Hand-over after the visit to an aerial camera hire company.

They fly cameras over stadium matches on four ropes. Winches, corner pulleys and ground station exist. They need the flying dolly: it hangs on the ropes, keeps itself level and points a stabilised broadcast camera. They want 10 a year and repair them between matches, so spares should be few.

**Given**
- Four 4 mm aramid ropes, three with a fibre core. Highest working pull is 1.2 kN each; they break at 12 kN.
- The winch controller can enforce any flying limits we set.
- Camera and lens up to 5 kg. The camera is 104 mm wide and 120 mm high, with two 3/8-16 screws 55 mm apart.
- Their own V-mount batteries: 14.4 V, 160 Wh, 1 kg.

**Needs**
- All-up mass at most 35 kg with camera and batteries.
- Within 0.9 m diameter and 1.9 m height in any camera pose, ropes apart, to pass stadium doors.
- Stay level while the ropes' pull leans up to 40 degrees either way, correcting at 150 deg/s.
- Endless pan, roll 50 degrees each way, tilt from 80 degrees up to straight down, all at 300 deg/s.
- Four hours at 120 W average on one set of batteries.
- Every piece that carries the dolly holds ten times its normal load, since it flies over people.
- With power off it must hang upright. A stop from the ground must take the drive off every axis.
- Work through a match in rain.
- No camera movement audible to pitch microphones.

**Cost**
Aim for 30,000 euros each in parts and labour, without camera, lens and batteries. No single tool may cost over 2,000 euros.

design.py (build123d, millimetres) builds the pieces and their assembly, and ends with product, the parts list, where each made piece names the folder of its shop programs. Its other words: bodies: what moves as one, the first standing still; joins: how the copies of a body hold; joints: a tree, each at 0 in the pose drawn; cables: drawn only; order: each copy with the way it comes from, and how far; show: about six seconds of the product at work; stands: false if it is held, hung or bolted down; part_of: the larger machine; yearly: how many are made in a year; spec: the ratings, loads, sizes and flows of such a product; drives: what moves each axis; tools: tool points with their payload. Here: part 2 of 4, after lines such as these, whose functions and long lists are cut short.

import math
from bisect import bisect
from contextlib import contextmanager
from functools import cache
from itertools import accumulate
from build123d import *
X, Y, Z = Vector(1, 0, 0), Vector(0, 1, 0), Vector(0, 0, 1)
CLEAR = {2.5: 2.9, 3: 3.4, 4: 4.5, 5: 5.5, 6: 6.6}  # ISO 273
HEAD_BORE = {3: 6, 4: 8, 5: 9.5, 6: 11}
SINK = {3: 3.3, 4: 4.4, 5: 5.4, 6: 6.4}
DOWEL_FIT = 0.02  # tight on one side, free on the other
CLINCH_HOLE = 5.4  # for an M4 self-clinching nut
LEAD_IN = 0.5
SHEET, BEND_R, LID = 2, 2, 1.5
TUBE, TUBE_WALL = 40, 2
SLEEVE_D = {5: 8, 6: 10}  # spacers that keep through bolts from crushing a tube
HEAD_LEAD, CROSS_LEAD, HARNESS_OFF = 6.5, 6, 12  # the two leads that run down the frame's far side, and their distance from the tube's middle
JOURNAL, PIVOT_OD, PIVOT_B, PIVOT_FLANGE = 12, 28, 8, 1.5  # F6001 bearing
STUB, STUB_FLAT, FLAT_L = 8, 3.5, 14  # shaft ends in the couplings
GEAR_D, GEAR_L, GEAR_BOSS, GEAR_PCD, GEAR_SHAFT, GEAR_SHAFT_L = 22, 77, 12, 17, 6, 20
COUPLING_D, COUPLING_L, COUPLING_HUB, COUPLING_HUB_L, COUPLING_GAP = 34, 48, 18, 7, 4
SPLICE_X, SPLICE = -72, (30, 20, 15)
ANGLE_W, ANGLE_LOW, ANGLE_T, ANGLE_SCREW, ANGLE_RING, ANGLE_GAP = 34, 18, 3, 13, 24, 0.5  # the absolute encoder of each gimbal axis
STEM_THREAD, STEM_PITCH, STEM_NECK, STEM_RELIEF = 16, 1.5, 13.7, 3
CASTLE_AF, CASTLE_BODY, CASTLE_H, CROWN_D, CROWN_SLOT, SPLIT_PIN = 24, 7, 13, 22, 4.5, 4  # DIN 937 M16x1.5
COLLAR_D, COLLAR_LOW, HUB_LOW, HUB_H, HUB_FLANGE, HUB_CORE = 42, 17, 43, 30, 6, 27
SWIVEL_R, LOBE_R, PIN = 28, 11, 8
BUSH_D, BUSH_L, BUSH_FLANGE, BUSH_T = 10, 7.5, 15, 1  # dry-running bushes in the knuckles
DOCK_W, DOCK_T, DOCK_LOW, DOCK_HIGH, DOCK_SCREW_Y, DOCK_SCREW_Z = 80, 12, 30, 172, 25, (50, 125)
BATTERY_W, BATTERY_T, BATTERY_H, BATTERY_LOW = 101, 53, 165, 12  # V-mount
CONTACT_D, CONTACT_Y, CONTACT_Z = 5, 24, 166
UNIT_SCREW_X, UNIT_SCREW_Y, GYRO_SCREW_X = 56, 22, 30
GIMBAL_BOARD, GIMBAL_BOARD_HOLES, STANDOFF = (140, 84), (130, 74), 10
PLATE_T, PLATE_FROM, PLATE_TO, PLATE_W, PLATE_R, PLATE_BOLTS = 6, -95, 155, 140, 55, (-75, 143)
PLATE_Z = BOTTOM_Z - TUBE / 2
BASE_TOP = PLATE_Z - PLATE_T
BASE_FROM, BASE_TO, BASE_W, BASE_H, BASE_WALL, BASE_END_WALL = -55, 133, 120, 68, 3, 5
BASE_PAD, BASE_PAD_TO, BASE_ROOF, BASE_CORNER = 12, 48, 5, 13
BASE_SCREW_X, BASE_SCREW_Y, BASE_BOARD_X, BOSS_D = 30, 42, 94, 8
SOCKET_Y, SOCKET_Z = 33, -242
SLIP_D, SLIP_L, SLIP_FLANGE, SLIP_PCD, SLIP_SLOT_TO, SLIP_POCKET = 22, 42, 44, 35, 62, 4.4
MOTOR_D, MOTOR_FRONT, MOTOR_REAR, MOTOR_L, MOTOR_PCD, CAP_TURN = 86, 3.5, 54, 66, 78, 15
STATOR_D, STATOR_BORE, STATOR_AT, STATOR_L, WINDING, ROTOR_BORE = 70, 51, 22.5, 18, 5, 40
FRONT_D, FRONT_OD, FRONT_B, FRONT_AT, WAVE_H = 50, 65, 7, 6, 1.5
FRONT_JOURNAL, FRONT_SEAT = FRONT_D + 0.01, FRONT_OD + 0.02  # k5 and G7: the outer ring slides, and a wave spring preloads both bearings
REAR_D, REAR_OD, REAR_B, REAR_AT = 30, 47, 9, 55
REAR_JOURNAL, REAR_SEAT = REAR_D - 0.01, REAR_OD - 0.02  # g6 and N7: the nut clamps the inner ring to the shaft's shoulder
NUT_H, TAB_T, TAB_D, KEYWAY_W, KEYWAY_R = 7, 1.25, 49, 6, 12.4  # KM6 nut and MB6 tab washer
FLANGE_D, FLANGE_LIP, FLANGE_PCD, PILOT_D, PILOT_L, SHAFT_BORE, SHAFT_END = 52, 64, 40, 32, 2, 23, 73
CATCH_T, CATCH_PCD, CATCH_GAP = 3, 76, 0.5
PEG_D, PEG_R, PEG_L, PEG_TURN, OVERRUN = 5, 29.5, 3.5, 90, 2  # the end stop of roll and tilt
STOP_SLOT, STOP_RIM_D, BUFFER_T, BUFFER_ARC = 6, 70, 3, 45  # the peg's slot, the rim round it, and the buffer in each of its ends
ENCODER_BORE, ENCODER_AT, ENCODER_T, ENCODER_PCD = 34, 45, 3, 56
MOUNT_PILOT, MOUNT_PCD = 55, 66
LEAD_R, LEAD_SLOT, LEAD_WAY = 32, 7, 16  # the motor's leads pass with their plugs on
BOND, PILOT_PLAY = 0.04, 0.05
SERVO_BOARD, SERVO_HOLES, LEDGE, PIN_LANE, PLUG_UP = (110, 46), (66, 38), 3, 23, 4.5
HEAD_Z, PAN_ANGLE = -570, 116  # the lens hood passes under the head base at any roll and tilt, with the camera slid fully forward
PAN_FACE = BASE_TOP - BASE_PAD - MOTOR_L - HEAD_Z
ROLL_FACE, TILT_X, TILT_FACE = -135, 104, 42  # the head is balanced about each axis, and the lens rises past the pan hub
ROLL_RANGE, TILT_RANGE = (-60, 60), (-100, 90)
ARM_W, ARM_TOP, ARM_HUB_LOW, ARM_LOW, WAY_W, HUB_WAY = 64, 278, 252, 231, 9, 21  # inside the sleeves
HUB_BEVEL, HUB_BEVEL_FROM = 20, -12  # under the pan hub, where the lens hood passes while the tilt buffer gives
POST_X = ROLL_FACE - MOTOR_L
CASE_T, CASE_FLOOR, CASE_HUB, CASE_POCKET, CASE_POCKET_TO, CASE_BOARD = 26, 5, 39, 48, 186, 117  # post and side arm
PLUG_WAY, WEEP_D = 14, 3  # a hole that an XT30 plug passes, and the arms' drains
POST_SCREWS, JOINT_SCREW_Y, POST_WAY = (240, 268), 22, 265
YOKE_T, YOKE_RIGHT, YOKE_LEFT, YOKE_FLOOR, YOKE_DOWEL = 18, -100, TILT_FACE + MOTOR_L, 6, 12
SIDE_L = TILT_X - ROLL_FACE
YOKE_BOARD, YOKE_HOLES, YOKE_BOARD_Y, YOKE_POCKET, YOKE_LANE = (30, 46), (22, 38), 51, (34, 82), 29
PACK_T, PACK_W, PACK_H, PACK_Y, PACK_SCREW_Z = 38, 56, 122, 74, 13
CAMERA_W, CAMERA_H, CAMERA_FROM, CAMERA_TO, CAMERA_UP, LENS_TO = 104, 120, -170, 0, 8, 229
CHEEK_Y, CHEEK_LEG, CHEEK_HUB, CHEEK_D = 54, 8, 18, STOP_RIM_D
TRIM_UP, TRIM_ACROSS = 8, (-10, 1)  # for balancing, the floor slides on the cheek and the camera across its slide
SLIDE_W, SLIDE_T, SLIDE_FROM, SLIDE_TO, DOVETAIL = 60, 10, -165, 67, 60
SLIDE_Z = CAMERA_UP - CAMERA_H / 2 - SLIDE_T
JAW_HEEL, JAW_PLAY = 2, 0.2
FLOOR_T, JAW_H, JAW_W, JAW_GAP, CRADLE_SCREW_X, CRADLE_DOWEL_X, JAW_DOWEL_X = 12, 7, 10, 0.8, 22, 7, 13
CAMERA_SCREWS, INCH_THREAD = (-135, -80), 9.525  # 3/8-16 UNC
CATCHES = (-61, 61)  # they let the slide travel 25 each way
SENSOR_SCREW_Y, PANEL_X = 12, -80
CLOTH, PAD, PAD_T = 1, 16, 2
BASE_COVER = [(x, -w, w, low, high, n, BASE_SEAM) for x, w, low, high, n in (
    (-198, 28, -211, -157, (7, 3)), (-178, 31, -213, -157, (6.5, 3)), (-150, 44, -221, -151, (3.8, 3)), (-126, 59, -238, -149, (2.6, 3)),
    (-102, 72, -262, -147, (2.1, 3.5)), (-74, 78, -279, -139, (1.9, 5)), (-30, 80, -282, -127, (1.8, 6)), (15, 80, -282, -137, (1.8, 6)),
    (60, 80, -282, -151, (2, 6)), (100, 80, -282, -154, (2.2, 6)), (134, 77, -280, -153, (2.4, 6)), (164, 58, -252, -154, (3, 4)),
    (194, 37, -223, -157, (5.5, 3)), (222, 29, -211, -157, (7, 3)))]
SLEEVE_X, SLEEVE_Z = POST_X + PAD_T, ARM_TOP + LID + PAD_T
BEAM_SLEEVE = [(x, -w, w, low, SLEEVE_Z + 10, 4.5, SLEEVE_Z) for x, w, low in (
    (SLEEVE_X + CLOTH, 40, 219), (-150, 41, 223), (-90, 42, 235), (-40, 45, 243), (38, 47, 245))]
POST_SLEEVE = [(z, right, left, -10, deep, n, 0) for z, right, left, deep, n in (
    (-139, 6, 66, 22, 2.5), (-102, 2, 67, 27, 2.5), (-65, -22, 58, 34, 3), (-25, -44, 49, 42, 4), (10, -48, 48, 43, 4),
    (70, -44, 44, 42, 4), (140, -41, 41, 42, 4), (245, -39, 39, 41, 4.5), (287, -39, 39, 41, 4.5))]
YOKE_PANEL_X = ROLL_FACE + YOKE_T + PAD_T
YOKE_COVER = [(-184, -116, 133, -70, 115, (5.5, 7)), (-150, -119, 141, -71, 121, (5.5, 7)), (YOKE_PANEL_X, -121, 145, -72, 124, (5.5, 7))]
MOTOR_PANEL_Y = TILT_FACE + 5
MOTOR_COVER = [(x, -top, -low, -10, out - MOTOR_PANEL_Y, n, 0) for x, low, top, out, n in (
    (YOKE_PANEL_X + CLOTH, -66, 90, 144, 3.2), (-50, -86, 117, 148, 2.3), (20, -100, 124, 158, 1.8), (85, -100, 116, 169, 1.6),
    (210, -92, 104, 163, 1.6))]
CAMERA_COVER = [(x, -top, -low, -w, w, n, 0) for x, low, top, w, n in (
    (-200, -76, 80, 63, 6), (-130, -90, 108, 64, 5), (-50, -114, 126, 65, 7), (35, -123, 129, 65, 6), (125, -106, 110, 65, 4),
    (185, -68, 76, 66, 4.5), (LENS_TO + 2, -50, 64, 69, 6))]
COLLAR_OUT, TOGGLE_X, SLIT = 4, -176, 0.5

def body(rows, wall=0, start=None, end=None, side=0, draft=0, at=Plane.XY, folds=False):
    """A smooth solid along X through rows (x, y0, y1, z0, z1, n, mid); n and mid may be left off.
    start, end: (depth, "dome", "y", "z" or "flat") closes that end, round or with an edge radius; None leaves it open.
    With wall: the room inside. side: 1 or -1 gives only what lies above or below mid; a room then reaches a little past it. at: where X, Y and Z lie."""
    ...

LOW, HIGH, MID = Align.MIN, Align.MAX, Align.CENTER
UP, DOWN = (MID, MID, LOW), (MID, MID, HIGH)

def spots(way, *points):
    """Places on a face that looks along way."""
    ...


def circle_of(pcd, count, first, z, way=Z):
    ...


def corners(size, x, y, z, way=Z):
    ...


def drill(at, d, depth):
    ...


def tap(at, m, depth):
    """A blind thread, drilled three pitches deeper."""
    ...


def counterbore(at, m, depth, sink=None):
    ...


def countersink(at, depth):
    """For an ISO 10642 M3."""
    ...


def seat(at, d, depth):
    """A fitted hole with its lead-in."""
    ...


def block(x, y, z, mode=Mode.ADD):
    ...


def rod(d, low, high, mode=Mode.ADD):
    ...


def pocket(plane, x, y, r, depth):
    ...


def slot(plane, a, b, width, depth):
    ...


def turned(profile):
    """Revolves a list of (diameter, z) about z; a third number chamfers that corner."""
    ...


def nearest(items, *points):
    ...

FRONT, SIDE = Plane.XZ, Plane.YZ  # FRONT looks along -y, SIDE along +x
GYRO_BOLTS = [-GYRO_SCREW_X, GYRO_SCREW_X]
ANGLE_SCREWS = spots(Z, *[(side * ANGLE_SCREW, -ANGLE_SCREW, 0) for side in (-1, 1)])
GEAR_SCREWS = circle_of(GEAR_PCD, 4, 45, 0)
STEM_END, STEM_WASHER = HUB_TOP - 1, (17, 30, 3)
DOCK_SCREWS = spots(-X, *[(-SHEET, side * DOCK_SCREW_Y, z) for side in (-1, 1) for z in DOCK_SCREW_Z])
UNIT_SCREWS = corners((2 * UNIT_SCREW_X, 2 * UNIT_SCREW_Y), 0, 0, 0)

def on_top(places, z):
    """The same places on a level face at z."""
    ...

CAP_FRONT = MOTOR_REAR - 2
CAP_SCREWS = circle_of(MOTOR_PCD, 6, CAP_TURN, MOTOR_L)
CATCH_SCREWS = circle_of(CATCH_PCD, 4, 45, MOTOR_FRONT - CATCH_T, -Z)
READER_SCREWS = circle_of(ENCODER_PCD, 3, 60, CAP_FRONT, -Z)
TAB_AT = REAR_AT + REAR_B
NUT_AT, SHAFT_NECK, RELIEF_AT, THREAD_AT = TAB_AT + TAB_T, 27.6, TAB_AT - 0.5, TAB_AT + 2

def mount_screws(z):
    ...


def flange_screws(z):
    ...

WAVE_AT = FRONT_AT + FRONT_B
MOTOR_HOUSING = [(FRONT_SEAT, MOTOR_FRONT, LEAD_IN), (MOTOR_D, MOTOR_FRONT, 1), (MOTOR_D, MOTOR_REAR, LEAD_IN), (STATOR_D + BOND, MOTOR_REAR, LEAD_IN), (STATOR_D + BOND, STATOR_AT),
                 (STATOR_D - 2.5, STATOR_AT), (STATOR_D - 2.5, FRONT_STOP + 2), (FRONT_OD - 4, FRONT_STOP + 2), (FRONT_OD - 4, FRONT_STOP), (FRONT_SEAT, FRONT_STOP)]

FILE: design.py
@cache
def make_motor_housing():
    with BuildPart() as housing:
        turned(MOTOR_HOUSING)
        tap(circle_of(MOTOR_PCD, 6, CAP_TURN, MOTOR_REAR), 3, 9)
        tap([at * Pos(0, 0, -CATCH_T) for at in CATCH_SCREWS], 3, 8)
    return housing.part


CATCH_BORE, PEG_TIP = FLANGE_D + 2 * CATCH_GAP, MOTOR_FRONT - CATCH_T - PEG_L


@cache
def make_catch_ring():
    """It closes the labyrinth, and would catch the shaft's lip, and all that hangs on it, if bearing or nut gave way."""
    with BuildPart() as ring:
        rod(MOTOR_D, MOTOR_FRONT - CATCH_T, MOTOR_FRONT)
        rod(CATCH_BORE, MOTOR_FRONT - CATCH_T, MOTOR_FRONT, Mode.SUBTRACT)
        with Locations(Rot(0, 0, PEG_TURN) * Pos(PEG_R, 0, PEG_TIP)):
            Cylinder(PEG_D / 2, PEG_L, align=UP)
        countersink(CATCH_SCREWS, CATCH_T)
    return ring.part


CAP_PILOT, CAP_END = MOUNT_PILOT - PILOT_PLAY, MOTOR_L + PILOT_L
MOTOR_CAP = [(REAR_OD - 5, CAP_FRONT), (STATOR_D, CAP_FRONT, LEAD_IN), (STATOR_D, MOTOR_REAR), (MOTOR_D, MOTOR_REAR, LEAD_IN), (MOTOR_D, MOTOR_L, LEAD_IN), (CAP_PILOT, MOTOR_L),
             (CAP_PILOT, CAP_END, LEAD_IN), (TAB_D + 1, CAP_END, LEAD_IN), (TAB_D + 1, TAB_AT), (REAR_SEAT, TAB_AT, LEAD_IN), (REAR_SEAT, REAR_AT), (REAR_OD - 5, REAR_AT)]


@cache
def make_motor_cap():
    with BuildPart() as cap:
        turned(MOTOR_CAP)
        counterbore(CAP_SCREWS, 3, MOTOR_L - MOTOR_REAR)
        tap(mount_screws(MOTOR_L), 4, 10)
        tap(READER_SCREWS, 2.5, 6.5)
        slot(Plane.XY.offset(MOTOR_L), *[(LEAD_R, side * (LEAD_WAY - LEAD_SLOT) / 2) for side in (-1, 1)], LEAD_SLOT, MOTOR_L - CAP_FRONT)
    return cap.part


ROTOR_AT, SHAFT_PILOT, RING_SEAT = STATOR_AT - 2, PILOT_D - PILOT_PLAY, ENCODER_BORE - BOND
LIP_AT = MOTOR_FRONT + CATCH_GAP
MOTOR_SHAFT = [(SHAFT_BORE, -PILOT_L, 1), (SHAFT_PILOT, -PILOT_L, LEAD_IN), (SHAFT_PILOT, 0), (FLANGE_D, 0, LEAD_IN), (FLANGE_D, LIP_AT), (FLANGE_LIP, LIP_AT), (FLANGE_LIP, FRONT_AT - 0.5),
               (FRONT_D + 4, FRONT_AT - 0.5), (FRONT_D + 4, FRONT_AT), (FRONT_JOURNAL, FRONT_AT), (FRONT_JOURNAL, WAVE_AT + 1, LEAD_IN), (ROTOR_BORE + 6, WAVE_AT + 1), (ROTOR_BORE + 6, ROTOR_AT),
               (ROTOR_BORE - BOND, ROTOR_AT), (ROTOR_BORE - BOND, ENCODER_AT, LEAD_IN), (RING_SEAT, ENCODER_AT), (RING_SEAT, REAR_AT, LEAD_IN), (REAR_JOURNAL, REAR_AT),
               (REAR_JOURNAL, RELIEF_AT), (SHAFT_NECK, RELIEF_AT), (SHAFT_NECK, THREAD_AT), (REAR_JOURNAL, THREAD_AT), (REAR_JOURNAL, SHAFT_END, 1), (SHAFT_BORE, SHAFT_END, LEAD_IN)]


@cache
def make_motor_shaft():
    with BuildPart() as shaft:
        turned(MOTOR_SHAFT)
        slot(SIDE.offset(KEYWAY_R), (0, TAB_AT), (0, SHAFT_END), KEYWAY_W, -KEYWAY_W)
        tap(flange_screws(0), 4, 10)
    return shaft.part


def flange_seat(at, thick, sink):
    """Recess and screw holes for a module's output; at has its z toward the module."""
    seat([at], PILOT_D, PILOT_L + 0.5)
    counterbore([at * hole for hole in flange_screws(-thick)], 4, thick, sink)


SLOT_PAST = OVERRUN + math.degrees(math.asin(PEG_D / 2 / PEG_R)) + BUFFER_ARC


def stop_slot(at, span):
    """The arc in which a module's peg runs. Buffers in its ends, just past the working range, keep a limp axis from winding up its leads."""
    with BuildSketch(Plane(at)) as arc:
        with BuildLine() as middle:
            CenterArc((0, 0), PEG_R, PEG_TURN + span[0] - SLOT_PAST, span[1] - span[0] + 2 * SLOT_PAST)
        SlotArc(middle.wire(), STOP_SLOT)
    extrude(arc.sketch, -PEG_L, mode=Mode.SUBTRACT)


@cache
def make_stop_buffer():
    """Polyurethane of 60 Shore D. Only its round heel is glued into the slot's end; the rest is free to shorten and swell inside the rim."""
    with BuildPart() as buffer:
        with BuildSketch(FRONT):
            with Locations((PEG_R, 0)):
                Rectangle(PEG_D, BUFFER_T, align=(MID, LOW))
        revolve(axis=Axis.Z, revolution_arc=BUFFER_ARC)
        with Locations((PEG_R, 0, 0)):
            Cylinder(STOP_SLOT / 2, BUFFER_T, align=UP)
    return buffer.part


# ---------------------------------------------------------------- head base
BASE_LOW, LID_GAP = BASE_TOP - BASE_H, 0.6
BASE_SCREWS = corners((2 * BASE_SCREW_X, 2 * BASE_SCREW_Y), 0, 0, PLATE_Z)
BASE_LID_SCREWS = spots(-Z, *[(x, y, BASE_LOW) for x in (BASE_FROM + 5, BASE_TO - 5) for y in (5 - BASE_W / 2, BASE_W / 2 - 5)])
SLIP_SCREWS = circle_of(SLIP_PCD, 3, 60, 0)
SLIP_SLOT = ((SLIP_FLANGE + LEAD_WAY) / 2, 0), (SLIP_SLOT_TO, 0)
BASE_BOARD_AT = Location(Plane((BASE_BOARD_X, 0, BASE_TOP - BASE_ROOF - LEDGE), x_dir=Y, z_dir=-Z))
SOCKETS = spots(-X, (BASE_FROM, -SOCKET_Y, SOCKET_Z), (BASE_FROM, SOCKET_Y, SOCKET_Z))
SOCKET_HOLE = 16.5  # M12 panel connector with an M16 bush


@cache
def make_head_plate():
    """It roofs the head base, on a film of flange sealant; slip ring and leads lie in a blind pocket of its underside."""
    with BuildPart() as plate:
        with BuildSketch():
            with Locations(((PLATE_FROM + PLATE_TO) / 2, 0)):
                RectangleRounded(PLATE_TO - PLATE_FROM, PLATE_W, PLATE_R)
        extrude(amount=PLATE_T)
        drill(on_top(BASE_SCREWS, PLATE_T) + spots(Z, *[(x, 0, PLATE_T) for x in PLATE_BOLTS]), CLEAR[6], PLATE_T)
        drill(spots(-Z, (0, 0, 0)), SLIP_FLANGE + 4, SLIP_POCKET)
        slot(Plane.XY, *SLIP_SLOT, LEAD_WAY + 2, -SLIP_POCKET)
    return plate.part


def base_outline(z):
    with BuildSketch(Plane.XY.offset(z)) as outline:
        with Locations(((BASE_FROM + BASE_TO) / 2, 0)):
            RectangleRounded(BASE_TO - BASE_FROM, BASE_W, 6)
    return outline.sketch


@cache
def make_head_base():
    mouth, inner, pad = Plane.XY.offset(BASE_LOW), BASE_W / 2 - BASE_WALL, BASE_TOP - BASE_PAD
    with BuildPart() as base:
        extrude(base_outline(BASE_LOW), BASE_H)
        pocket(mouth, (BASE_FROM + BASE_END_WALL, BASE_TO - BASE_WALL), (-inner, inner), BASE_CORNER, BASE_PAD - BASE_H)
        pocket(mouth, (BASE_PAD_TO, BASE_TO - BASE_WALL), (-inner, inner), BASE_CORNER, BASE_ROOF - BASE_H)
        with Locations(*[BASE_BOARD_AT * at for at in corners(SERVO_HOLES, 0, 0, 0)]):
            Cylinder(BOSS_D / 2, LEDGE, align=DOWN)
        seat(spots(-Z, (0, 0, pad)), MOUNT_PILOT, SHAFT_END - MOTOR_L + 0.5)
        slot(Plane.XY.offset(BASE_TOP), *SLIP_SLOT, LEAD_WAY, BASE_PAD)
        drill(spots(Z, (0, 0, BASE_TOP)), SLIP_D + 0.5, BASE_PAD)
        counterbore(mount_screws(BASE_TOP), 4, BASE_PAD)
        drill(on_top(BASE_SCREWS, BASE_TOP), 6, BASE_PAD)
        drill(on_top(SLIP_SCREWS, BASE_TOP), 3, BASE_PAD)
        drill([BASE_BOARD_AT * at for at in corners(SERVO_HOLES, 0, 0, 0)], 3, BASE_ROOF + LEDGE)
        tap(BASE_LID_SCREWS, 3, 8)
        drill(SOCKETS, SOCKET_HOLE, BASE_END_WALL)
    return base.part


@cache
def make_base_lid():
    """One of two halves, which come off sideways with the pan arm in place."""
    with BuildPart() as lid:
        extrude(base_outline(0), LID)
        block((BASE_FROM, BASE_TO), (-BASE_W, LID_GAP / 2), (0, LID), Mode.SUBTRACT)
        drill(spots(Z, (0, 0, LID)), MOTOR_D + 1, LID)
        drill(on_top(BASE_LID_SCREWS, LID), CLEAR[3], LID)
    return lid.part


# ---------------------------------------------------------------- pan arm and yoke
PAN_AT = Pos(0, 0, PAN_FACE) * Rot(0, 0, 180)
ROLL_AT = Location(Plane((ROLL_FACE, 0, 0), x_dir=Z, z_dir=-X))
TILT_AT = Location(Plane((TILT_X, TILT_FACE, 0), x_dir=-X, z_dir=Y))
CASE_AT = Pos(0, 0, MOTOR_L)  # a module's case, seen from its output
ARM_SINK, YOKE_SINK, CHEEK_SINK = 17, 6, 6
ARM_LID_FROM, ARM_LID_TO = POST_X, -ARM_W / 2 - 2
ARM_LID_SCREWS = spots(Z, *[(x, side * (ARM_W / 2 - 4.5), ARM_TOP) for x in (POST_X + 34, ARM_LID_TO - 12) for side in (-1, 1)])
POST_JOINT = spots(Z, *[(x, side * JOINT_SCREW_Y, CASE_T) for x in POST_SCREWS for side in (-1, 1)])
POST_DOWELS = spots(-Z, *[(sum(POST_SCREWS) / 2, side * JOINT_SCREW_Y, 0) for side in (-1, 1)])
SIDE_JOINT = spots(Z, *[(SIDE_L - YOKE_T / 2, side * JOINT_SCREW_Y, CASE_T) for side in (-1, 1)])
SIDE_DOWELS = spots(-Z, *[(SIDE_L - YOKE_T / 2, side * YOKE_DOWEL, 0) for side in (-1, 1)])
PACK_SCREWS = spots(X, *[(ROLL_FACE + YOKE_FLOOR, a * PACK_Y, b * PACK_SCREW_Z) for a in (-1, 1) for b in (-1, 1)])
CASE_LID_SCREWS = spots(Z, (-CASE_HUB + 5, 0, CASE_T), *[(x, side * (ARM_W + CASE_POCKET) / 4, CASE_T) for x in (45, 170) for side in (-1, 1)])
CASE_BORE = MOUNT_PILOT + 1
CASE_BOARD_AT = Pos(CASE_BOARD, 0, CASE_FLOOR + LEDGE)
DOWEL_L, DOWEL_DEEP = 16, 9


def facing(case, holes, down=0):
    """Where a case's holes meet the piece that it is bolted to."""
    return [case * CASE_AT * Pos(at.position.X, at.position.Y, -down) for at in holes]


@cache
def make_arm_beam():
    top, half, way = Plane.XY.offset(ARM_TOP), ARM_W / 2, ARM_HUB_LOW + 6
    with BuildPart() as beam:
        with BuildSketch(FRONT):
            Polygon((POST_X, ARM_LOW), (POST_X + 35, ARM_LOW), (-half - 8, ARM_HUB_LOW), (0, ARM_HUB_LOW), (0, ARM_TOP), (POST_X, ARM_TOP), align=None)
        extrude(amount=half, both=True)
        rod(ARM_W, ARM_HUB_LOW, PAN_FACE - PEG_L)
        rod(FLANGE_D, ARM_HUB_LOW, PAN_FACE)  # the module's peg passes round this neck
        with Locations(Pos(HUB_BEVEL_FROM, 0, ARM_HUB_LOW) * Rot(0, -HUB_BEVEL, 0)):
            Box(ARM_W, 2 * ARM_W, ARM_W, align=(LOW, MID, HIGH), mode=Mode.SUBTRACT)
        pocket(top, (POST_X + 28, ARM_LID_TO - 6), (9 - half, half - 9), 6.5, ARM_TOP - way)
        pocket(top, (POST_X + 28, POST_X + 95), (9 - half, half - 9), 6.5, ARM_TOP - way + 11)
        slot(top, (POST_X - WAY_W, 0), (POST_X + 40, 0), WAY_W, ARM_TOP - way)
        slot(Plane.XY.offset(ARM_HUB_LOW + HUB_WAY), (ARM_LID_TO - 10, 0), (0, 0), WAY_W, ARM_TOP - ARM_LOW)  # open below, so that the hub's top sheds rain
        drill([PAN_AT], SHAFT_BORE, PAN_FACE - ARM_HUB_LOW)
        drill(spots(Z, (POST_X + 31, 0, ARM_TOP)), WEEP_D + 1, ARM_TOP - ARM_LOW)
        flange_seat(PAN_AT, PAN_FACE - ARM_HUB_LOW, ARM_SINK)
        tap(ARM_LID_SCREWS, 3, 8)
        tap(facing(ROLL_AT, POST_JOINT), 6, 18)
        seat(facing(ROLL_AT, POST_DOWELS), 4 - DOWEL_FIT, DOWEL_DEEP)
    return beam.part


@cache
def make_beam_lid():
    with BuildPart() as lid:
        with BuildSketch():
            with Locations(((ARM_LID_FROM + ARM_LID_TO) / 2, 0)):
                RectangleRounded(ARM_LID_TO - ARM_LID_FROM - 1, ARM_W, 3)
        extrude(amount=LID)
        drill(on_top(ARM_LID_SCREWS, LID), CLEAR[3], LID)
    return lid.part


def case_outline(length, end_r):
    with BuildSketch() as outline:
        Circle(CASE_HUB)
        Rectangle(length, ARM_W, align=(LOW, MID))
        fillet(outline.vertices().group_by(Axis.X)[-1], end_r)
        fillet(nearest(outline.vertices(), (22, ARM_W / 2, 0), (22, -ARM_W / 2, 0)), 20)
    return outline.sketch


def case(length, end_r, way, joint, dowels):
    """A hollow arm: a motor module on its underside at the origin, that motor's servo board inside, a lid on top."""
    top, deep, half = Plane.XY.offset(CASE_T), CASE_T - CASE_FLOOR, CASE_POCKET / 2
    with BuildPart() as arm:
        extrude(case_outline(length, end_r), CASE_T)
        ledges = [CASE_BOARD + side * SERVO_HOLES[0] / 2 for side in (-1, 1)]
        pocket(top, (0, CASE_POCKET_TO), (-half, half), 5.5, deep - LEDGE)
        for span in ((0, ledges[0] - 5), (ledges[0] + 5, ledges[1] - 5), (ledges[1] + 5, CASE_POCKET_TO)):
            pocket(top, span, (-half, half), 5.5, deep)
        pocket(top, (0, CASE_POCKET_TO), (-PIN_LANE / 2, PIN_LANE / 2), 5.5, deep)  # under the sockets' pins
        slot(top, (ledges[1], 0), (way, 0), PLUG_WAY + 1, deep)
        drill(spots(Z, (0, 0, CASE_T)), CASE_BORE, deep)
        seat(spots(-Z, (0, 0, 0)), MOUNT_PILOT, CASE_FLOOR)
        slot(top, (0, 0), (LEAD_R, 0), LEAD_WAY, CASE_T)
        drill(spots(Z, (way, 0, CASE_FLOOR)), PLUG_WAY, CASE_FLOOR)
        counterbore(mount_screws(CASE_T), 4, CASE_T, deep)
        counterbore(joint, 6, CASE_T)
        seat(dowels, 4 + DOWEL_FIT, DOWEL_DEEP)
        drill([CASE_BOARD_AT * at for at in corners(SERVO_HOLES, 0, 0, 0)], 3, CASE_FLOOR + LEDGE)
        tap(CASE_LID_SCREWS, 3, 8)
    return arm.part


def case_lid(length, end_r, weeps):
    """weeps: drains at the lowest points of the arm's hollow."""
    with BuildPart() as lid:
        extrude(case_outline(length, end_r), LID)
        drill(on_top(CASE_LID_SCREWS, LID), CLEAR[3], LID)
        drill(spots(Z, *[(x, y, LID) for x, y in weeps]), WEEP_D, LID)
    return lid.part


@cache
def make_arm_post():
    return case(ARM_TOP, 8, POST_WAY, POST_JOINT, POST_DOWELS)


@cache
def make_post_lid():
    return case_lid(ARM_TOP, 8, [((WEEP_D - CASE_BORE) / 2, 0)])


SIDE_WAY = SIDE_L - YOKE_T + 8


@cache
def make_side_arm():
    return case(SIDE_L, 2, SIDE_WAY, SIDE_JOINT, SIDE_DOWELS)


@cache
def make_side_lid():
    return case_lid(SIDE_L, 2, [(0, (WEEP_D - CASE_BORE) / 2), (CASE_BOARD, (WEEP_D - CASE_POCKET) / 2)])


ROLL_OUT = ROLL_AT * Rot(0, 0, 90)
YOKE_BOARD_AT = Location(Plane((ROLL_FACE + YOKE_FLOOR + LEDGE, YOKE_BOARD_Y, 0), x_dir=Y, z_dir=X))


@cache
def make_yoke_bar():
    face, deep, half = SIDE.offset(ROLL_FACE + YOKE_T), YOKE_T - YOKE_FLOOR, ARM_W / 2
    with BuildPart() as yoke:
        block((ROLL_FACE, ROLL_FACE + YOKE_T), (YOKE_RIGHT, YOKE_LEFT), (-half, half))
        fillet(yoke.edges().filter_by(Axis.X).group_by(Axis.Y)[0], 8)
        with Locations(ROLL_OUT):
            Cylinder(STOP_RIM_D / 2, YOKE_T, align=DOWN)
        fillet(yoke.edges().filter_by(Axis.X).filter_by_position(Axis.Y, -half, half), 20)
        near, far = YOKE_POCKET
        pocket(face, (-near, -far), (7 - half, half - 7), 6.5, deep)
        pocket(face, (near, far), (7 - half, half - 7), 6.5, deep - LEDGE)
        pocket(face, (near, far), (-YOKE_LANE / 2, YOKE_LANE / 2), 6.5, deep)  # under the board's soldered tails
        pocket(face, (YOKE_BOARD_Y + YOKE_BOARD[0] / 2 + 1, far), (7 - half, half - 7), 6.5, deep)
        drill([YOKE_BOARD_AT * at for at in corners(YOKE_HOLES, 0, 0, 0)], 3, YOKE_FLOOR + LEDGE)
        slot(face, (-PACK_Y, 0), (YOKE_LEFT + WAY_W, 0), WAY_W, deep)
        drill(spots(-X, (ROLL_FACE, -PACK_Y, 0), (ROLL_FACE, PACK_Y, 0)), PLUG_WAY - 1, YOKE_FLOOR)
        stop_slot(ROLL_AT, ROLL_RANGE)
        drill([ROLL_OUT], SHAFT_BORE, YOKE_T)
        flange_seat(ROLL_OUT, YOKE_T, YOKE_SINK)
        drill(PACK_SCREWS, CLEAR[4], YOKE_FLOOR)
        tap(facing(TILT_AT, SIDE_JOINT), 6, 18)
        seat(facing(TILT_AT, SIDE_DOWELS), 4 - DOWEL_FIT, DOWEL_DEEP)
    return yoke.part


# ---------------------------------------------------------------- cradle
FLOOR_LOW, FLOOR_MID = SLIDE_Z - FLOOR_T, SLIDE_Z - FLOOR_T / 2
FLANK = 1 / math.tan(math.radians(DOVETAIL))
CHEEK_AT = Location(Plane((0, CHEEK_Y + CHEEK_HUB, 0), x_dir=-X, z_dir=Y))
JAW_Y = -SLIDE_W / 2
SENSOR_SCREWS = spots(-Z, *[(0, side * SENSOR_SCREW_Y, FLOOR_LOW) for side in (-1, 1)])


def cradle_holes(way, y, x=CRADLE_SCREW_X):
    return spots(way, (-x, y, FLOOR_MID), (x, y, FLOOR_MID))


@cache
def make_cradle_cheek():
    """The floor's dowels slide in two of its slots, and the screws in the other two clamp the floor."""
    inner, outer = FRONT.offset(-CHEEK_Y), FRONT.offset(-CHEEK_Y - CHEEK_LEG)
    with BuildPart() as cheek:
        with BuildSketch(inner):
            Rectangle(CHEEK_D, TRIM_UP + 2 - FLOOR_LOW, align=(MID, HIGH))
        extrude(amount=-CHEEK_LEG)
        with Locations(CHEEK_AT):
            Cylinder(CHEEK_D / 2, CHEEK_HUB, align=DOWN)
        slot(inner, (0, 0), (-ARM_W, 0), WAY_W, CHEEK_LEG + 1)
        drill([CHEEK_AT], SHAFT_BORE, CHEEK_HUB)
        flange_seat(CHEEK_AT, CHEEK_HUB, CHEEK_SINK)
        stop_slot(CHEEK_AT, TILT_RANGE)
        for x, width, depth in ((CRADLE_SCREW_X, CLEAR[4], CHEEK_LEG), (CRADLE_SCREW_X, HEAD_BORE[4], SINK[4]), (CRADLE_DOWEL_X, 5 + PILOT_PLAY, CHEEK_LEG)):
            for side in (-1, 1):
                slot(outer, (side * x, FLOOR_MID - TRIM_UP), (side * x, FLOOR_MID + TRIM_UP), width, -depth)
    return cheek.part


@cache
def make_cradle_floor():
    jaw, heel = SLIDE_W / 2, JAW_Y + JAW_PLAY / 2  # the lip meets the slide before the heel bears
    with BuildPart() as floor:
        with BuildSketch(SIDE):
            Polygon((heel, FLOOR_LOW), (CHEEK_Y, FLOOR_LOW), (CHEEK_Y, SLIDE_Z + JAW_H), (jaw - JAW_H * FLANK, SLIDE_Z + JAW_H),
                    (jaw, SLIDE_Z), (JAW_Y + JAW_GAP, SLIDE_Z), (JAW_Y + JAW_GAP, FLOOR_LOW + JAW_HEEL), (heel, FLOOR_LOW + JAW_HEEL), align=None)
        extrude(amount=ARM_W / 2, both=True)
        tap(cradle_holes(Y, CHEEK_Y) + cradle_holes(-Y, JAW_Y + JAW_GAP), 4, 15)
        seat(cradle_holes(Y, CHEEK_Y, CRADLE_DOWEL_X) + cradle_holes(-Y, JAW_Y + JAW_GAP, JAW_DOWEL_X), 5 - DOWEL_FIT, DOWEL_DEEP)
        tap(SENSOR_SCREWS, 3, 7)
    return floor.part


@cache
def make_slide_jaw():
    """It rocks on the floor's heel, guided by two dowels; the screws between heel and lip press the lip onto the slide."""
    with BuildPart() as jaw:
        with BuildSketch(SIDE):
            Polygon((JAW_Y - JAW_W, FLOOR_LOW), (JAW_Y, FLOOR_LOW), (JAW_Y, SLIDE_Z), (JAW_Y + JAW_H * FLANK, SLIDE_Z + JAW_H), (JAW_Y - JAW_W, SLIDE_Z + JAW_H), align=None)
        extrude(amount=ARM_W / 2, both=True)
        drill(cradle_holes(-Y, JAW_Y - JAW_W), CLEAR[4], JAW_W)
        seat(cradle_holes(Y, JAW_Y, JAW_DOWEL_X), 5 + JAW_PLAY, JAW_W)
    return jaw.part


SLIDE_SCREWS = spots(-Z, *[(x, 0, SLIDE_Z) for x in CAMERA_SCREWS])
SLIDE_CATCHES = spots(-Z, *[(x, 0, SLIDE_Z) for x in CATCHES])
SLIDE_SINK, SLIDE_LAND = 5, 0.6


@cache
def make_camera_slide():
    half, top = SLIDE_W / 2, SLIDE_Z + SLIDE_T
    with BuildPart() as slide:
        with BuildSketch(SIDE.offset(SLIDE_FROM)):
            Polygon((-half, SLIDE_Z), (half, SLIDE_Z), (half - SLIDE_T * FLANK, top), (SLIDE_T * FLANK - half, top), align=None)
            Rectangle(SLIDE_W - 2 * SLIDE_LAND, 4 * CAMERA_H, mode=Mode.INTERSECT)
        extrude(amount=SLIDE_TO - SLIDE_FROM)
        for x in CAMERA_SCREWS:
            for width, depth in ((10, SLIDE_T), (18, SLIDE_SINK)):
                slot(Plane.XY.offset(SLIDE_Z), *[(x, y) for y in TRIM_ACROSS], width, -depth)
        drill(SLIDE_CATCHES, 4, SLIDE_T)
    return slide.part


# ---------------------------------------------------------------- rain covers
POST_PLANE = Plane((SLEEVE_X, 0, 0), x_dir=Z, z_dir=-X)
MOTOR_PLANE = Plane((0, MOTOR_PANEL_Y, 0), x_dir=X, z_dir=Y)
CAMERA_PLANE = Plane((0, 0, 0), x_dir=X, z_dir=Y)
NECK_D = MOTOR_D + 5
# Each cover: its loft, and the collar round its opening as place, outer diameter and height.
COVERS = {
    "Base cover top": (dict(rows=BASE_COVER, side=1, draft=1.5, folds=True), None),
    "Base cover bottom": (dict(rows=BASE_COVER, side=-1, draft=1.5, folds=True), (spots(-Z, (0, 0, HEAD_Z + PAN_FACE))[0], NECK_D, 12)),
    "Beam sleeve": (dict(rows=BEAM_SLEEVE, side=-1, end=(44, "z")), None),
    "Post sleeve": (dict(rows=POST_SLEEVE, side=1, start=(30, "dome"), end=(16, "flat"), at=POST_PLANE), None),
    "Yoke cover": (dict(rows=YOKE_COVER, start=(20, "flat")), (spots(-X, (YOKE_COVER[0][0] - COLLAR_OUT, 0, 0))[0], NECK_D, 12)),
    "Motor cover": (dict(rows=MOTOR_COVER, side=1, end=(90, "dome"), at=MOTOR_PLANE), None),
    "Camera cover left": (dict(rows=CAMERA_COVER, side=1, start=(16, "flat"), at=CAMERA_PLANE), (CHEEK_AT * Pos(0, 0, -1), CHEEK_D + 3, 14)),
    "Camera cover right": (dict(rows=CAMERA_COVER, side=-1, start=(16, "flat"), at=CAMERA_PLANE), None),
}


def cover_body(name, wall=0):
    """A cover's outside, or with wall the room in it."""
    loft_, collar = COVERS[name]
    with BuildPart() as solid:
        add(body(wall=wall, **loft_))
        if collar:
            at, d, height = collar
            with Locations(at * Pos(0, 0, 4 * wall)):
                Cylinder(d / 2 - wall, height + 6 * wall, align=DOWN)
    return solid.part


@cache
def cover(name):
    with BuildPart() as shell:
        add(cover_body(name))
        add(cover_body(name, CLOTH), mode=Mode.SUBTRACT)
    return shell.part


def make_base_cover_top():
    return cover("Base cover top")


def make_base_cover_bottom():
    return cover("Base cover bottom")


def make_beam_sleeve():
    return cover("Beam sleeve")


def make_post_sleeve():
    return cover("Post sleeve")


def make_yoke_cover():
    return cover("Yoke cover")


def make_motor_cover():
    return cover("Motor cover")


def make_camera_cover_left():
    return cover("Camera cover left")


def make_camera_cover_right():
    return cover("Camera cover right")


# Flat panels close the shells; each is drawn on its own xy plane, with z away from its shell.
# One that rings a motor is slit to its edge, so that it comes off with the head in one piece
FAR, CUT = 400, (-SLIT / 2, SLIT / 2)
PANELS = {
    "Beam sleeve": Plane.XY.offset(SLEEVE_Z),
    "Post sleeve": SIDE.offset(SLEEVE_X),
    "Yoke cover": SIDE.offset(YOKE_PANEL_X),
    "Motor cover": FRONT.offset(-MOTOR_PANEL_Y),
}


def mouth(name):
    plane = PANELS[name]
    rim = cover_body(name).faces().sort_by(Axis(plane.origin, plane.z_dir))[-1].outer_wire()
    return Face(rim.moved(plane.location.inverse()))


@cache
def make_beam_panel():
    with BuildPart() as panel:
        extrude(mouth("Beam sleeve"), CLOTH, Z)
        drill(spots(Z, (0, 0, CLOTH)), ARM_W + 1, CLOTH)
        block((0, FAR), CUT, (0, CLOTH), Mode.SUBTRACT)
    return panel.part


@cache
def make_post_panel():
    with BuildPart() as panel:
        extrude(mouth("Post sleeve"), CLOTH, Z)
        drill(spots(Z, (0, 0, CLOTH)), MOTOR_D + 1, CLOTH)
        block((0, FAR), CUT, (0, CLOTH), Mode.SUBTRACT)
        block((-ARM_W / 2 - 1, ARM_W / 2 + 1), (ARM_LOW - 1, 2 * ARM_TOP), (0, CLOTH), Mode.SUBTRACT)
    return panel.part


@cache
def make_yoke_panel():
    with BuildPart() as panel:
        extrude(mouth("Yoke cover"), CLOTH, Z)
        block((YOKE_LEFT - 1, 2 * YOKE_LEFT), (-ARM_W / 2 - 1, ARM_W / 2 + 1), (0, CLOTH), Mode.SUBTRACT)
    return panel.part


@cache
def make_motor_panel():
    with BuildPart() as panel:
        extrude(mouth("Motor cover"), CLOTH, Z)
        drill(spots(Z, (TILT_X, 0, CLOTH)), MOTOR_D + 1, CLOTH)
        block((TILT_X, FAR), CUT, (0, CLOTH), Mode.SUBTRACT)
    return panel.part


# ---------------------------------------------------------------- bought: fasteners
KEY = {2.5: 2, 3: 2.5, 4: 3, 5: 4, 6: 5}


def hex_socket(across, top, depth):
    with BuildSketch(Plane.XY.offset(top)) as socket:
        RegularPolygon(across / 2, 6, major_radius=False)
    extrude(socket.sketch, -depth, mode=Mode.SUBTRACT)


def hexagon(across, low, high):
    with BuildSketch(Plane.XY.offset(low)) as flats:
        RegularPolygon(across / 2, 6, major_radius=False)
    extrude(flats.sketch, high - low)


@cache
def make_cap_screw(m, length):
    head = {2.5: 4.5, 3: 5.5, 4: 7, 5: 8.5, 6: 10}[m]
    with BuildPart() as screw:
        turned([(0, -length), (m, -length, 0.12 * m), (m, 0), (head, 0), (head, m, 0.1 * m), (0, m)])
        hex_socket(KEY[m], m, 0.55 * m)
    return screw.part


@cache
def make_button_screw(m, length):
    head, high, key = {3: (5.7, 1.65, 2), 4: (7.6, 2.2, 2.5), 5: (9.5, 2.75, 3), 6: (10.5, 3.3, 4)}[m]
    with BuildPart() as screw:
        turned([(0, -length), (m, -length, 0.12 * m), (m, 0), (head, 0), (head, 0.15 * high), (0.82 * head, 0.6 * high), (0.5 * head, high), (0, high)])
        hex_socket(key, high, 0.6 * high)
    return screw.part


@cache
def make_flat_screw():
    with BuildPart() as screw:
        turned([(0, -10), (3, -10, 0.3), (3, -1.86), (6.72, 0), (0, 0)])
        hex_socket(2, 0, 1.3)
    return screw.part


@cache
def make_set_screw():
    with BuildPart() as screw:
        turned([(0, -5), (4, -5, 0.5), (4, 0), (0, 0)])
        hex_socket(2, 0, 2.3)
    return screw.part


@cache
def make_shoulder_screw():
    with BuildPart() as screw:
        turned([(0, -11), (6, -11, 0.6), (6, -2.6), (4.6, -2.6), (4.6, 0), (PIN - 0.01, 0), (PIN - 0.01, HUB_H), (13, HUB_H), (13, HUB_H + 5.5, 0.6), (0, HUB_H + 5.5)])
        hex_socket(4, HUB_H + 5.5, 3.3)
    return screw.part


@cache
def make_camera_screw():
    with BuildPart() as screw:
        turned([(0, -14), (INCH_THREAD, -14, 0.8), (INCH_THREAD, 0), (16, 0), (16, 4, 0.5), (0, 4)])
        hex_socket(5, 4, 3)
    return screw.part


NUT = {5: (8, 4.7, 6.2), 6: (10, 5.2, 7)}

WASHER = {6: (6.4, 12, 1.6), 16: STEM_WASHER}


@cache
def make_nut(m):
    across, high, top = NUT[m]
    with BuildPart() as nut:
        hexagon(across, 0, high)
        turned([(0, high), (0.94 * across, high), (0.8 * across, top), (0, top)])
        rod(m, 0, top, Mode.SUBTRACT)
    return nut.part


@cache
def make_castle_nut():
    with BuildPart() as nut:
        hexagon(CASTLE_AF, 0, CASTLE_BODY)
        rod(CROWN_D, 0, CASTLE_H)
        rod(STEM_THREAD, 0, CASTLE_H, Mode.SUBTRACT)
        with Locations(*[Rot(0, 0, turn) * Pos(0, 0, CASTLE_BODY) for turn in (0, 60, 120)]):
            Box(CASTLE_AF, CROWN_SLOT, CASTLE_H, align=UP, mode=Mode.SUBTRACT)
    return nut.part


@cache
def make_split_pin():
    """Drawn straight; its legs are spread once it is in"""
    wire, eye = 1.8, 3.55
    with BuildPart() as pin:
        rod(2 * wire, -32, 2)
        with BuildSketch(FRONT), Locations((0, 8 - eye)):
            Circle(eye)
            Circle(eye - wire, mode=Mode.SUBTRACT)
        extrude(amount=wire - 0.3, both=True)
    return pin.part


@cache
def make_pin_bush():
    with BuildPart() as bush:
        turned([(PIN + 0.04, BUSH_T - BUSH_L), (BUSH_D, BUSH_T - BUSH_L, 0.4), (BUSH_D, 0), (BUSH_FLANGE, 0), (BUSH_FLANGE, BUSH_T), (PIN + 0.04, BUSH_T, 0.3)])
    return bush.part


@cache
def make_ring(bore, outer, high):
    with BuildPart() as ring:
        edge = (0.3,) * (high > 2.5)
        turned([(bore, 0, *edge), (outer, 0, *edge), (outer, high, *edge), (bore, high, *edge)])
    return ring.part


def make_tube_spacer(m):
    return make_ring(m + 0.4, SLEEVE_D[m], TUBE - TUBE_WALL)


@cache
def make_clinch_nut():
    with BuildPart() as nut:
        turned([(4, -0.9), (CLINCH_HOLE, -0.9), (CLINCH_HOLE, 0), (7.9, 0), (7.9, 2), (4, 2)])
    return nut.part


@cache
def make_dowel(d, length):
    with BuildPart() as dowel:
        turned([(0, 0), (d, 0, 0.4), (d, length, 0.4), (0, length)])
    return dowel.part


@cache
def make_standoff():
    with BuildPart() as standoff:
        hexagon(5.5, 0, STANDOFF)
        rod(3, 0, STANDOFF, Mode.SUBTRACT)
    return standoff.part


@cache
def make_grommet(hole):
    bore = hole - 4
    with BuildPart() as grommet:
        turned([(bore, -TUBE_WALL - 1.5), (hole + 4, -TUBE_WALL - 1.5, 1), (hole + 4, -TUBE_WALL), (hole, -TUBE_WALL), (hole, 0), (hole + 4, 0), (hole + 4, 1.5, 1), (bore, 1.5)])
    return grommet.part


@cache
def make_lead_clip():
    with BuildPart() as clip:
        block((-6, 6), (-6, 6), (0, 8))
        chamfer(clip.edges().filter_by(Axis.X).group_by(Axis.Z)[-1], 2.5)
        drill(spots(X, (6, 0, 4)), 5, 12)
    return clip.part


@cache
def make_harness_clip():
    """Open at the top, so that a lead snaps in with its plugs on."""
    with BuildPart() as clip:
        block((-8, 8), (-5, 5), (0, 7.5))
        chamfer(clip.edges().filter_by(Axis.X).group_by(Axis.Z)[-1], 1.5)
        drill(spots(X, (8, 0, 4.2)), HEAD_LEAD, 16)
        block((-8, 8), (-2.5, 2.5), (4.2, 7.5), Mode.SUBTRACT)
    return clip.part


@cache
def make_pad():
    with BuildPart() as pad:
        block((-PAD / 2, PAD / 2), (-PAD / 2, PAD / 2), (0, PAD_T))
    return pad.part


@cache
def make_cord_lock():
    with BuildPart() as lock:
        block((-13, 13), (-7, 7), (-17, 0))
        fillet(lock.edges().filter_by(Axis.Y).group_by(Axis.Z)[0], 6)
        drill(spots(Y, (0, 7, -10)), 6, 14)
    return lock.part


# ---------------------------------------------------------------- bought: bearings and drives
@cache
def make_pivot_bearing_outer():
    with BuildPart() as ring:
        turned([(17.5, 0), (PIVOT_OD + 2.5, 0), (PIVOT_OD + 2.5, PIVOT_FLANGE), (PIVOT_OD, PIVOT_FLANGE), (PIVOT_OD, PIVOT_B, 0.3), (17.5, PIVOT_B)])
    return ring.part


def make_pivot_bearing_inner():
    return make_ring(JOURNAL, 17.1, PIVOT_B)


@cache
def sealed_ring(seal, land, outer, high):
    """A bearing's outer ring, with its balls and its two seals, which lie a little below its faces."""
    with BuildPart() as ring:
        turned([(seal, 0.4), (land, 0.4), (land, 0), (outer, 0, 0.3), (outer, high, 0.3), (land, high), (land, high - 0.4), (seal, high - 0.4)])
    return ring.part


def make_front_bearing_outer():
    return sealed_ring(55.9, 60, FRONT_OD, FRONT_B)


def make_front_bearing_inner():
    return make_ring(FRONT_D, 55.5, FRONT_B)


def make_rear_bearing_outer():
    return sealed_ring(36.4, 42, REAR_OD, REAR_B)


def make_rear_bearing_inner():
    return make_ring(REAR_D, 36, REAR_B)


def make_wave_spring():
    """At its fitted height"""
    return make_ring(59, FRONT_OD - 0.5, WAVE_H)


@cache
def make_tab_washer():
    """Its inner tab lies in the shaft's keyway, and one outer tab is bent into a slot of the nut."""
    with BuildPart() as washer:
        turned([(REAR_D, 0), (38, 0), (TAB_D, 2.5), (TAB_D, 2.5 + TAB_T), (38, TAB_T), (REAR_D, TAB_T)])
        with PolarLocations(TAB_D / 2, 13, 180 / 13):
            Box(8, 5, 4 * NUT_H, mode=Mode.SUBTRACT)
        block((20.6 + TAB_T, TAB_D), (-4, 4), (0, NUT_H), Mode.SUBTRACT)
        block((20.6, 20.6 + TAB_T), (-2.4, 2.4), (1.4, 6))
        block((KEYWAY_R + 0.1, REAR_D / 2 + 1), (-2.5, 2.5), (0, TAB_T))
    return washer.part


@cache
def make_shaft_nut():
    with BuildPart() as nut:
        turned([(REAR_D, 0), (38, 0), (45, 2), (45, NUT_H), (REAR_D, NUT_H)])
        with Locations((0, 0, NUT_H / 2)), PolarLocations(22.5, 4):
            Box(4, 5, NUT_H, mode=Mode.SUBTRACT)
    return nut.part


@cache
def make_stator():
    with BuildPart() as stack:
        turned([(STATOR_BORE, 0), (STATOR_D, 0, 0.3), (STATOR_D, STATOR_L), (STATOR_BORE, STATOR_L)])
        with Locations((0, 0, STATOR_L / 2)), PolarLocations(STATOR_BORE / 2, 18):
            Box(2.4, 1.2, STATOR_L, mode=Mode.SUBTRACT)
    return stack.part


@cache
def make_windings():
    inner, outer = STATOR_BORE + 2.6, STATOR_D - 4
    with BuildPart() as windings:
        turned([(inner, 0), (outer, 0), (outer, -WINDING, 1.5), (inner, -WINDING, 1.5)])
        turned([(inner, STATOR_L), (outer, STATOR_L), (outer, STATOR_L + WINDING, 1.5), (inner, STATOR_L + WINDING, 1.5)])
    return windings.part


@cache
def make_rotor():
    outer = STATOR_BORE - 1.2
    with BuildPart() as rotor:
        turned([(ROTOR_BORE, -2, 0.3), (outer, -2), (outer, STATOR_L + 2), (ROTOR_BORE, STATOR_L + 2)])
        with Locations((0, 0, STATOR_L / 2)), PolarLocations(outer / 2, 20):
            Box(5, 0.5, STATOR_L + 4, mode=Mode.SUBTRACT)
    return rotor.part


def make_encoder_ring():
    return make_ring(ENCODER_BORE, 49, ENCODER_T)


@cache
def make_encoder_reader():
    with BuildPart() as reader:
        turned([(38, 0), (62, 0), (62, ENCODER_T), (38, ENCODER_T)])
        drill(circle_of(ENCODER_PCD, 3, 60, ENCODER_T), CLEAR[2.5], ENCODER_T)
        block((LEAD_R - LEAD_SLOT / 2 - 1, MOTOR_D), (-MOTOR_D, MOTOR_D), (0, ENCODER_T), Mode.SUBTRACT)
    return reader.part


@cache
def make_angle_reader():
    with BuildPart() as reader:
        rod(ANGLE_W - 4, 0, ANGLE_T)
        case_box((-ANGLE_W / 2, ANGLE_W / 2), (-ANGLE_LOW, 0), (0, ANGLE_T), 2)
        rod(JOURNAL + 2, 0, ANGLE_T, Mode.SUBTRACT)
        drill(on_top(ANGLE_SCREWS, ANGLE_T), CLEAR[2.5], ANGLE_T)
    return reader.part


def make_angle_ring():
    return make_ring(JOURNAL + 0.02, ANGLE_RING, ANGLE_T)


@cache
def make_slip_ring_stator():
    with BuildPart() as stator:
        turned([(8.4, -SLIP_L), (SLIP_D, -SLIP_L, 0.5), (SLIP_D, 0), (SLIP_FLANGE, 0), (SLIP_FLANGE, 2.5), (SLIP_D, 2.5), (SLIP_D, 4), (0, 4), (0, 6 - SLIP_L), (8.4, 6 - SLIP_L)])
        drill([at * Pos(0, 0, 2.5) for at in SLIP_SCREWS], CLEAR[3], 2.5)
    return stator.part


@cache
def make_slip_ring_rotor():
    """With the rubber bush that takes it round with the shaft."""
    with BuildPart() as rotor:
        turned([(0, -SLIP_L - 9), (SHAFT_BORE + 0.4, -SLIP_L - 9, 1), (SHAFT_BORE + 0.4, -SLIP_L - 2), (8, -SLIP_L - 2), (8, 5.8 - SLIP_L), (0, 5.8 - SLIP_L)])
    return rotor.part


@cache
def make_level_motor():
    """Gear and motor behind the mounting face, along -z."""
    with BuildPart() as motor:
        turned([(0, -GEAR_L), (20, -GEAR_L, 1), (20, 8 - GEAR_L), (GEAR_D, 8 - GEAR_L, 0.5), (GEAR_D, -35.5), (GEAR_D - 1, -35.5), (GEAR_D - 1, -35), (GEAR_D, -35),
                (GEAR_D, 0, 0.4), (GEAR_BOSS, 0), (GEAR_BOSS, 2), (GEAR_SHAFT + 0.2, 2), (GEAR_SHAFT + 0.2, -6), (0, -6)])
        drill(GEAR_SCREWS, 2.5, 5)
    return motor.part


@cache
def make_level_motor_shaft():
    with BuildPart() as shaft:
        turned([(0, -5.9), (GEAR_SHAFT, -5.9), (GEAR_SHAFT, GEAR_SHAFT_L, 0.4), (0, GEAR_SHAFT_L)])
        block((GEAR_SHAFT / 2 - 0.5, GEAR_SHAFT), (-GEAR_SHAFT, GEAR_SHAFT), (GEAR_SHAFT_L - 12, GEAR_SHAFT_L), Mode.SUBTRACT)
    return shaft.part


COUPLING_SETS = [(COUPLING_HUB_L / 2, GEAR_SHAFT), (COUPLING_L - COUPLING_HUB_L / 2, STUB)]  # place and bore of each hub


@cache
def make_coupling():
    far = COUPLING_L - COUPLING_HUB_L
    with BuildPart() as coupling:
        turned([(GEAR_SHAFT, 0), (COUPLING_HUB, 0, 0.5), (COUPLING_HUB, COUPLING_HUB_L), (COUPLING_D, COUPLING_HUB_L, 2), (COUPLING_D, far, 2), (COUPLING_HUB, far),
                (COUPLING_HUB, COUPLING_L, 0.5), (STUB, COUPLING_L), (STUB, far - 9), (0, far - 9), (0, 14), (GEAR_SHAFT, 14)])
        drill(spots(X, *[(COUPLING_HUB / 2, 0, z) for z, bore in COUPLING_SETS]), 4, COUPLING_HUB / 2)
    return coupling.part


# ---------------------------------------------------------------- bought: electrics and camera
def case_box(x, y, z, r):
    with BuildSketch(Plane.XY.offset(z[0])) as plan:
        with Locations((sum(x) / 2, sum(y) / 2)):
            RectangleRounded(x[1] - x[0], y[1] - y[0], r)
    extrude(plan.sketch, z[1] - z[0])


LATCH_ROOT, LATCH_Z, LATCH_TOP, LATCH_W = 100, 140, 192, 14  # the release lever stands above the battery
CONTACTS = spots(X, *[(DOCK_T, side * CONTACT_Y, CONTACT_Z) for side in (-1, 1)])


def v_wedge(x, play, top):
    """The V-mount's dovetail, from its root at x inward."""
    with BuildSketch(Plane.XY.offset(95)) as wedge:
        Polygon((x, -15 - play), (x, 15 + play), (x - 5 - play, 19 + play), (x - 5 - play, -19 - play), align=None)
    return extrude(wedge.sketch, top - 95, Z, mode=Mode.PRIVATE)


@cache
def make_battery_dock():
    with BuildPart() as dock:
        block((0, DOCK_T), (-DOCK_W / 2, DOCK_W / 2), (DOCK_LOW, DOCK_HIGH))
        fillet(dock.edges().filter_by(Axis.X), 6)
        add(v_wedge(DOCK_T, 0.05, DOCK_HIGH), mode=Mode.SUBTRACT)
        block((0, DOCK_T), (-LATCH_W / 2 - 1, LATCH_W / 2 + 1), (LATCH_ROOT, DOCK_HIGH), Mode.SUBTRACT)
        with BuildSketch(FRONT):  # the barb springs over the battery's wedge; a thumb on the lever's tip, 3 mm inward, lets it go
            Polygon((3.9, LATCH_ROOT), (6.9, LATCH_ROOT), (6.9, LATCH_Z), (7.8, LATCH_Z), (6.9, LATCH_Z + 5), (6.9, LATCH_TOP), (2, LATCH_TOP), (3.9, LATCH_TOP - 12), align=None)
        extrude(amount=LATCH_W / 2, both=True)
        drill([at * Pos(0, 0, -SHEET) for at in DOCK_SCREWS], 3, 8)
        drill(CONTACTS, CONTACT_D, DOCK_T)
    return dock.part


@cache
def make_dock_contact():
    with BuildPart() as contact:
        turned([(0, -DOCK_T), (CONTACT_D + 0.04, -DOCK_T), (CONTACT_D + 0.04, 0, 0.5), (0, 0)])
    return contact.part


@cache
def make_battery():
    face = SIDE.offset(DOCK_T + BATTERY_T)
    with BuildPart() as battery:
        block((DOCK_T, DOCK_T + BATTERY_T), (-BATTERY_W / 2, BATTERY_W / 2), (BATTERY_LOW, BATTERY_LOW + BATTERY_H))
        chamfer(battery.edges().filter_by(Axis.X), 7)
        chamfer(battery.edges().group_by(Axis.X)[-1], 4)
        add(v_wedge(DOCK_T, 0, LATCH_Z))
        pocket(face, (-28, 28), (BATTERY_LOW + 28, BATTERY_LOW + 92), 2, 0.8)
        with BuildSketch(face):
            Polygon((-9, BATTERY_LOW + 104), (9, BATTERY_LOW + 104), (20, BATTERY_LOW + 150), (-20, BATTERY_LOW + 150), align=None)
        extrude(amount=-3, mode=Mode.SUBTRACT)
        for y in (-24, -8, 8, 24):
            pocket(face, (y - 3, y + 3), (BATTERY_LOW, BATTERY_LOW + 18), 1, 2)
    return battery.part


CONVERTER, MULTIPLEXER = (96, 60, 36), (130, 64, 90)


@cache
def make_converter():
    length, width, high = CONVERTER
    with BuildPart() as unit:
        case_box((-UNIT_SCREW_X - 6, UNIT_SCREW_X + 6), (-width / 2, width / 2), (0, SHEET), 3)
        case_box((-length / 2, length / 2), (-width / 2, width / 2), (0, high), 2)
        for y in range(-24, 25, 8):
            block((-length, length), (y - 2, y + 2), (high - 6, high), Mode.SUBTRACT)
        drill(on_top(UNIT_SCREWS, SHEET), CLEAR[4], SHEET)
    return unit.part


@cache
def make_multiplexer():
    length, width, high = MULTIPLEXER
    with BuildPart() as unit:
        case_box((-length / 2, length / 2), (-width / 2, width / 2), (-high, 0), 3)
        drill(UNIT_SCREWS, 4, 8)
        for side in (-1, 1):  # fibre, data and supply sockets
            drill(spots(X * side, *[(side * length / 2, y, z) for y in (-19, 19) for z in (-30, -60)]), 9, 1)
    return unit.part


GYRO_H = 30


@cache
def make_gyro():
    with BuildPart() as unit:
        case_box((-GYRO_SCREW_X - 10, GYRO_SCREW_X + 10), (-24, 24), (-GYRO_H, 0), 4)
        drill(spots(Z, *[(x, 0, 0) for x in GYRO_BOLTS]), 5, 10)
    return unit.part


@cache
def make_main_switch():
    with BuildPart() as switch:
        block((-6.5, 6.5), (-4, 4), (-13, -SHEET))
        block((-5, 5), (-0.4, 0.4), (-18, -13))
        rod(6, -SHEET, 5)
        rod(3, 5, 14.7)
    return switch.part


@cache
def make_panel_nut(d, across, high):
    with BuildPart() as nut:
        hexagon(across, 0, high)
        rod(d, 0, high, Mode.SUBTRACT)
    return nut.part


@cache
def make_splice_box():
    with BuildPart() as box:
        case_box((-SPLICE[0] / 2, SPLICE[0] / 2), (-SPLICE[1] / 2, SPLICE[1] / 2), (0, SPLICE[2]), 2)
    return box.part


SOCKET_L, PLUG_BEND, PLUG_TAIL = 12, 22, 15


@cache
def make_socket():
    with BuildPart() as socket:
        turned([(0, -SOCKET_L), (16, -SOCKET_L, 0.8), (16, 0), (20, 0), (20, 4, 0.5), (12, 4), (12, -5), (0, -5)])
    return socket.part


@cache
def make_plug():
    with BuildPart() as plug:
        turned([(0, -4), (12, -4, 0.5), (12, 4), (17, 4), (17, 12), (13, 12), (13, PLUG_BEND + 6, 2), (0, PLUG_BEND + 6)])
        with Locations(*spots(X, (0, 0, PLUG_BEND))):
            Cylinder(5, PLUG_TAIL, align=UP)
    return plug.part


@cache
def make_head_pack():
    with BuildPart() as pack:
        block((-PACK_T, 0), (-PACK_W / 2, PACK_W / 2), (-PACK_H / 2, PACK_H / 2))
        fillet(pack.edges().filter_by(Axis.X), 10)
        chamfer(pack.edges().group_by(Axis.X)[0], 3)
        drill(spots(X, (0, 0, -PACK_SCREW_Z), (0, 0, PACK_SCREW_Z)), 4, 8)
    return pack.part


@cache
def make_tilt_sensor():
    with BuildPart() as sensor:
        case_box((-14, 14), (-SENSOR_SCREW_Y - 5, SENSOR_SCREW_Y + 5), (-7, 0), 3)
        drill(on_top(SENSOR_SCREWS, 0), CLEAR[3], 7)
    return sensor.part


OPTIC = Location(Plane((CAMERA_TO, 0, CAMERA_UP), x_dir=Z, z_dir=X))
BAYONET, BAYONET_TURN = 42, 45  # B4 mount


@cache
def make_camera():
    low, high = CAMERA_UP - CAMERA_H / 2, CAMERA_UP + CAMERA_H / 2
    with BuildPart() as camera:
        block((CAMERA_FROM, CAMERA_TO - 6), (-CAMERA_W / 2, CAMERA_W / 2), (low, high))
        chamfer(camera.edges().filter_by(Axis.X), 6)
        with Locations(OPTIC):
            Cylinder(34, 6, align=DOWN)
        drill([OPTIC], BAYONET, 10)
        drill([OPTIC * Pos(0, 0, -5)], BAYONET + 6.2, 3.2)
        with Locations(*[OPTIC * Rot(0, 0, turn + BAYONET_TURN) for turn in (0, 120, 240)]):
            Box(BAYONET / 2 + 3.1, 13, 5, align=(LOW, MID, HIGH), mode=Mode.SUBTRACT)
        block((PANEL_X - 40, PANEL_X), (0, CAMERA_W / 2 + 9), (-22, 14))  # supply, fibre and sensor sockets
        drill(spots(-Z, *[(x, 0, low) for x in CAMERA_SCREWS]), INCH_THREAD, 10)
        for x in range(CAMERA_FROM + 20, CAMERA_FROM + 70, 8):
            slot(FRONT.offset(CAMERA_W / 2), (x, low + 30), (x, high - 30), 3, 2)
    return camera.part


LENS_L = LENS_TO - CAMERA_TO
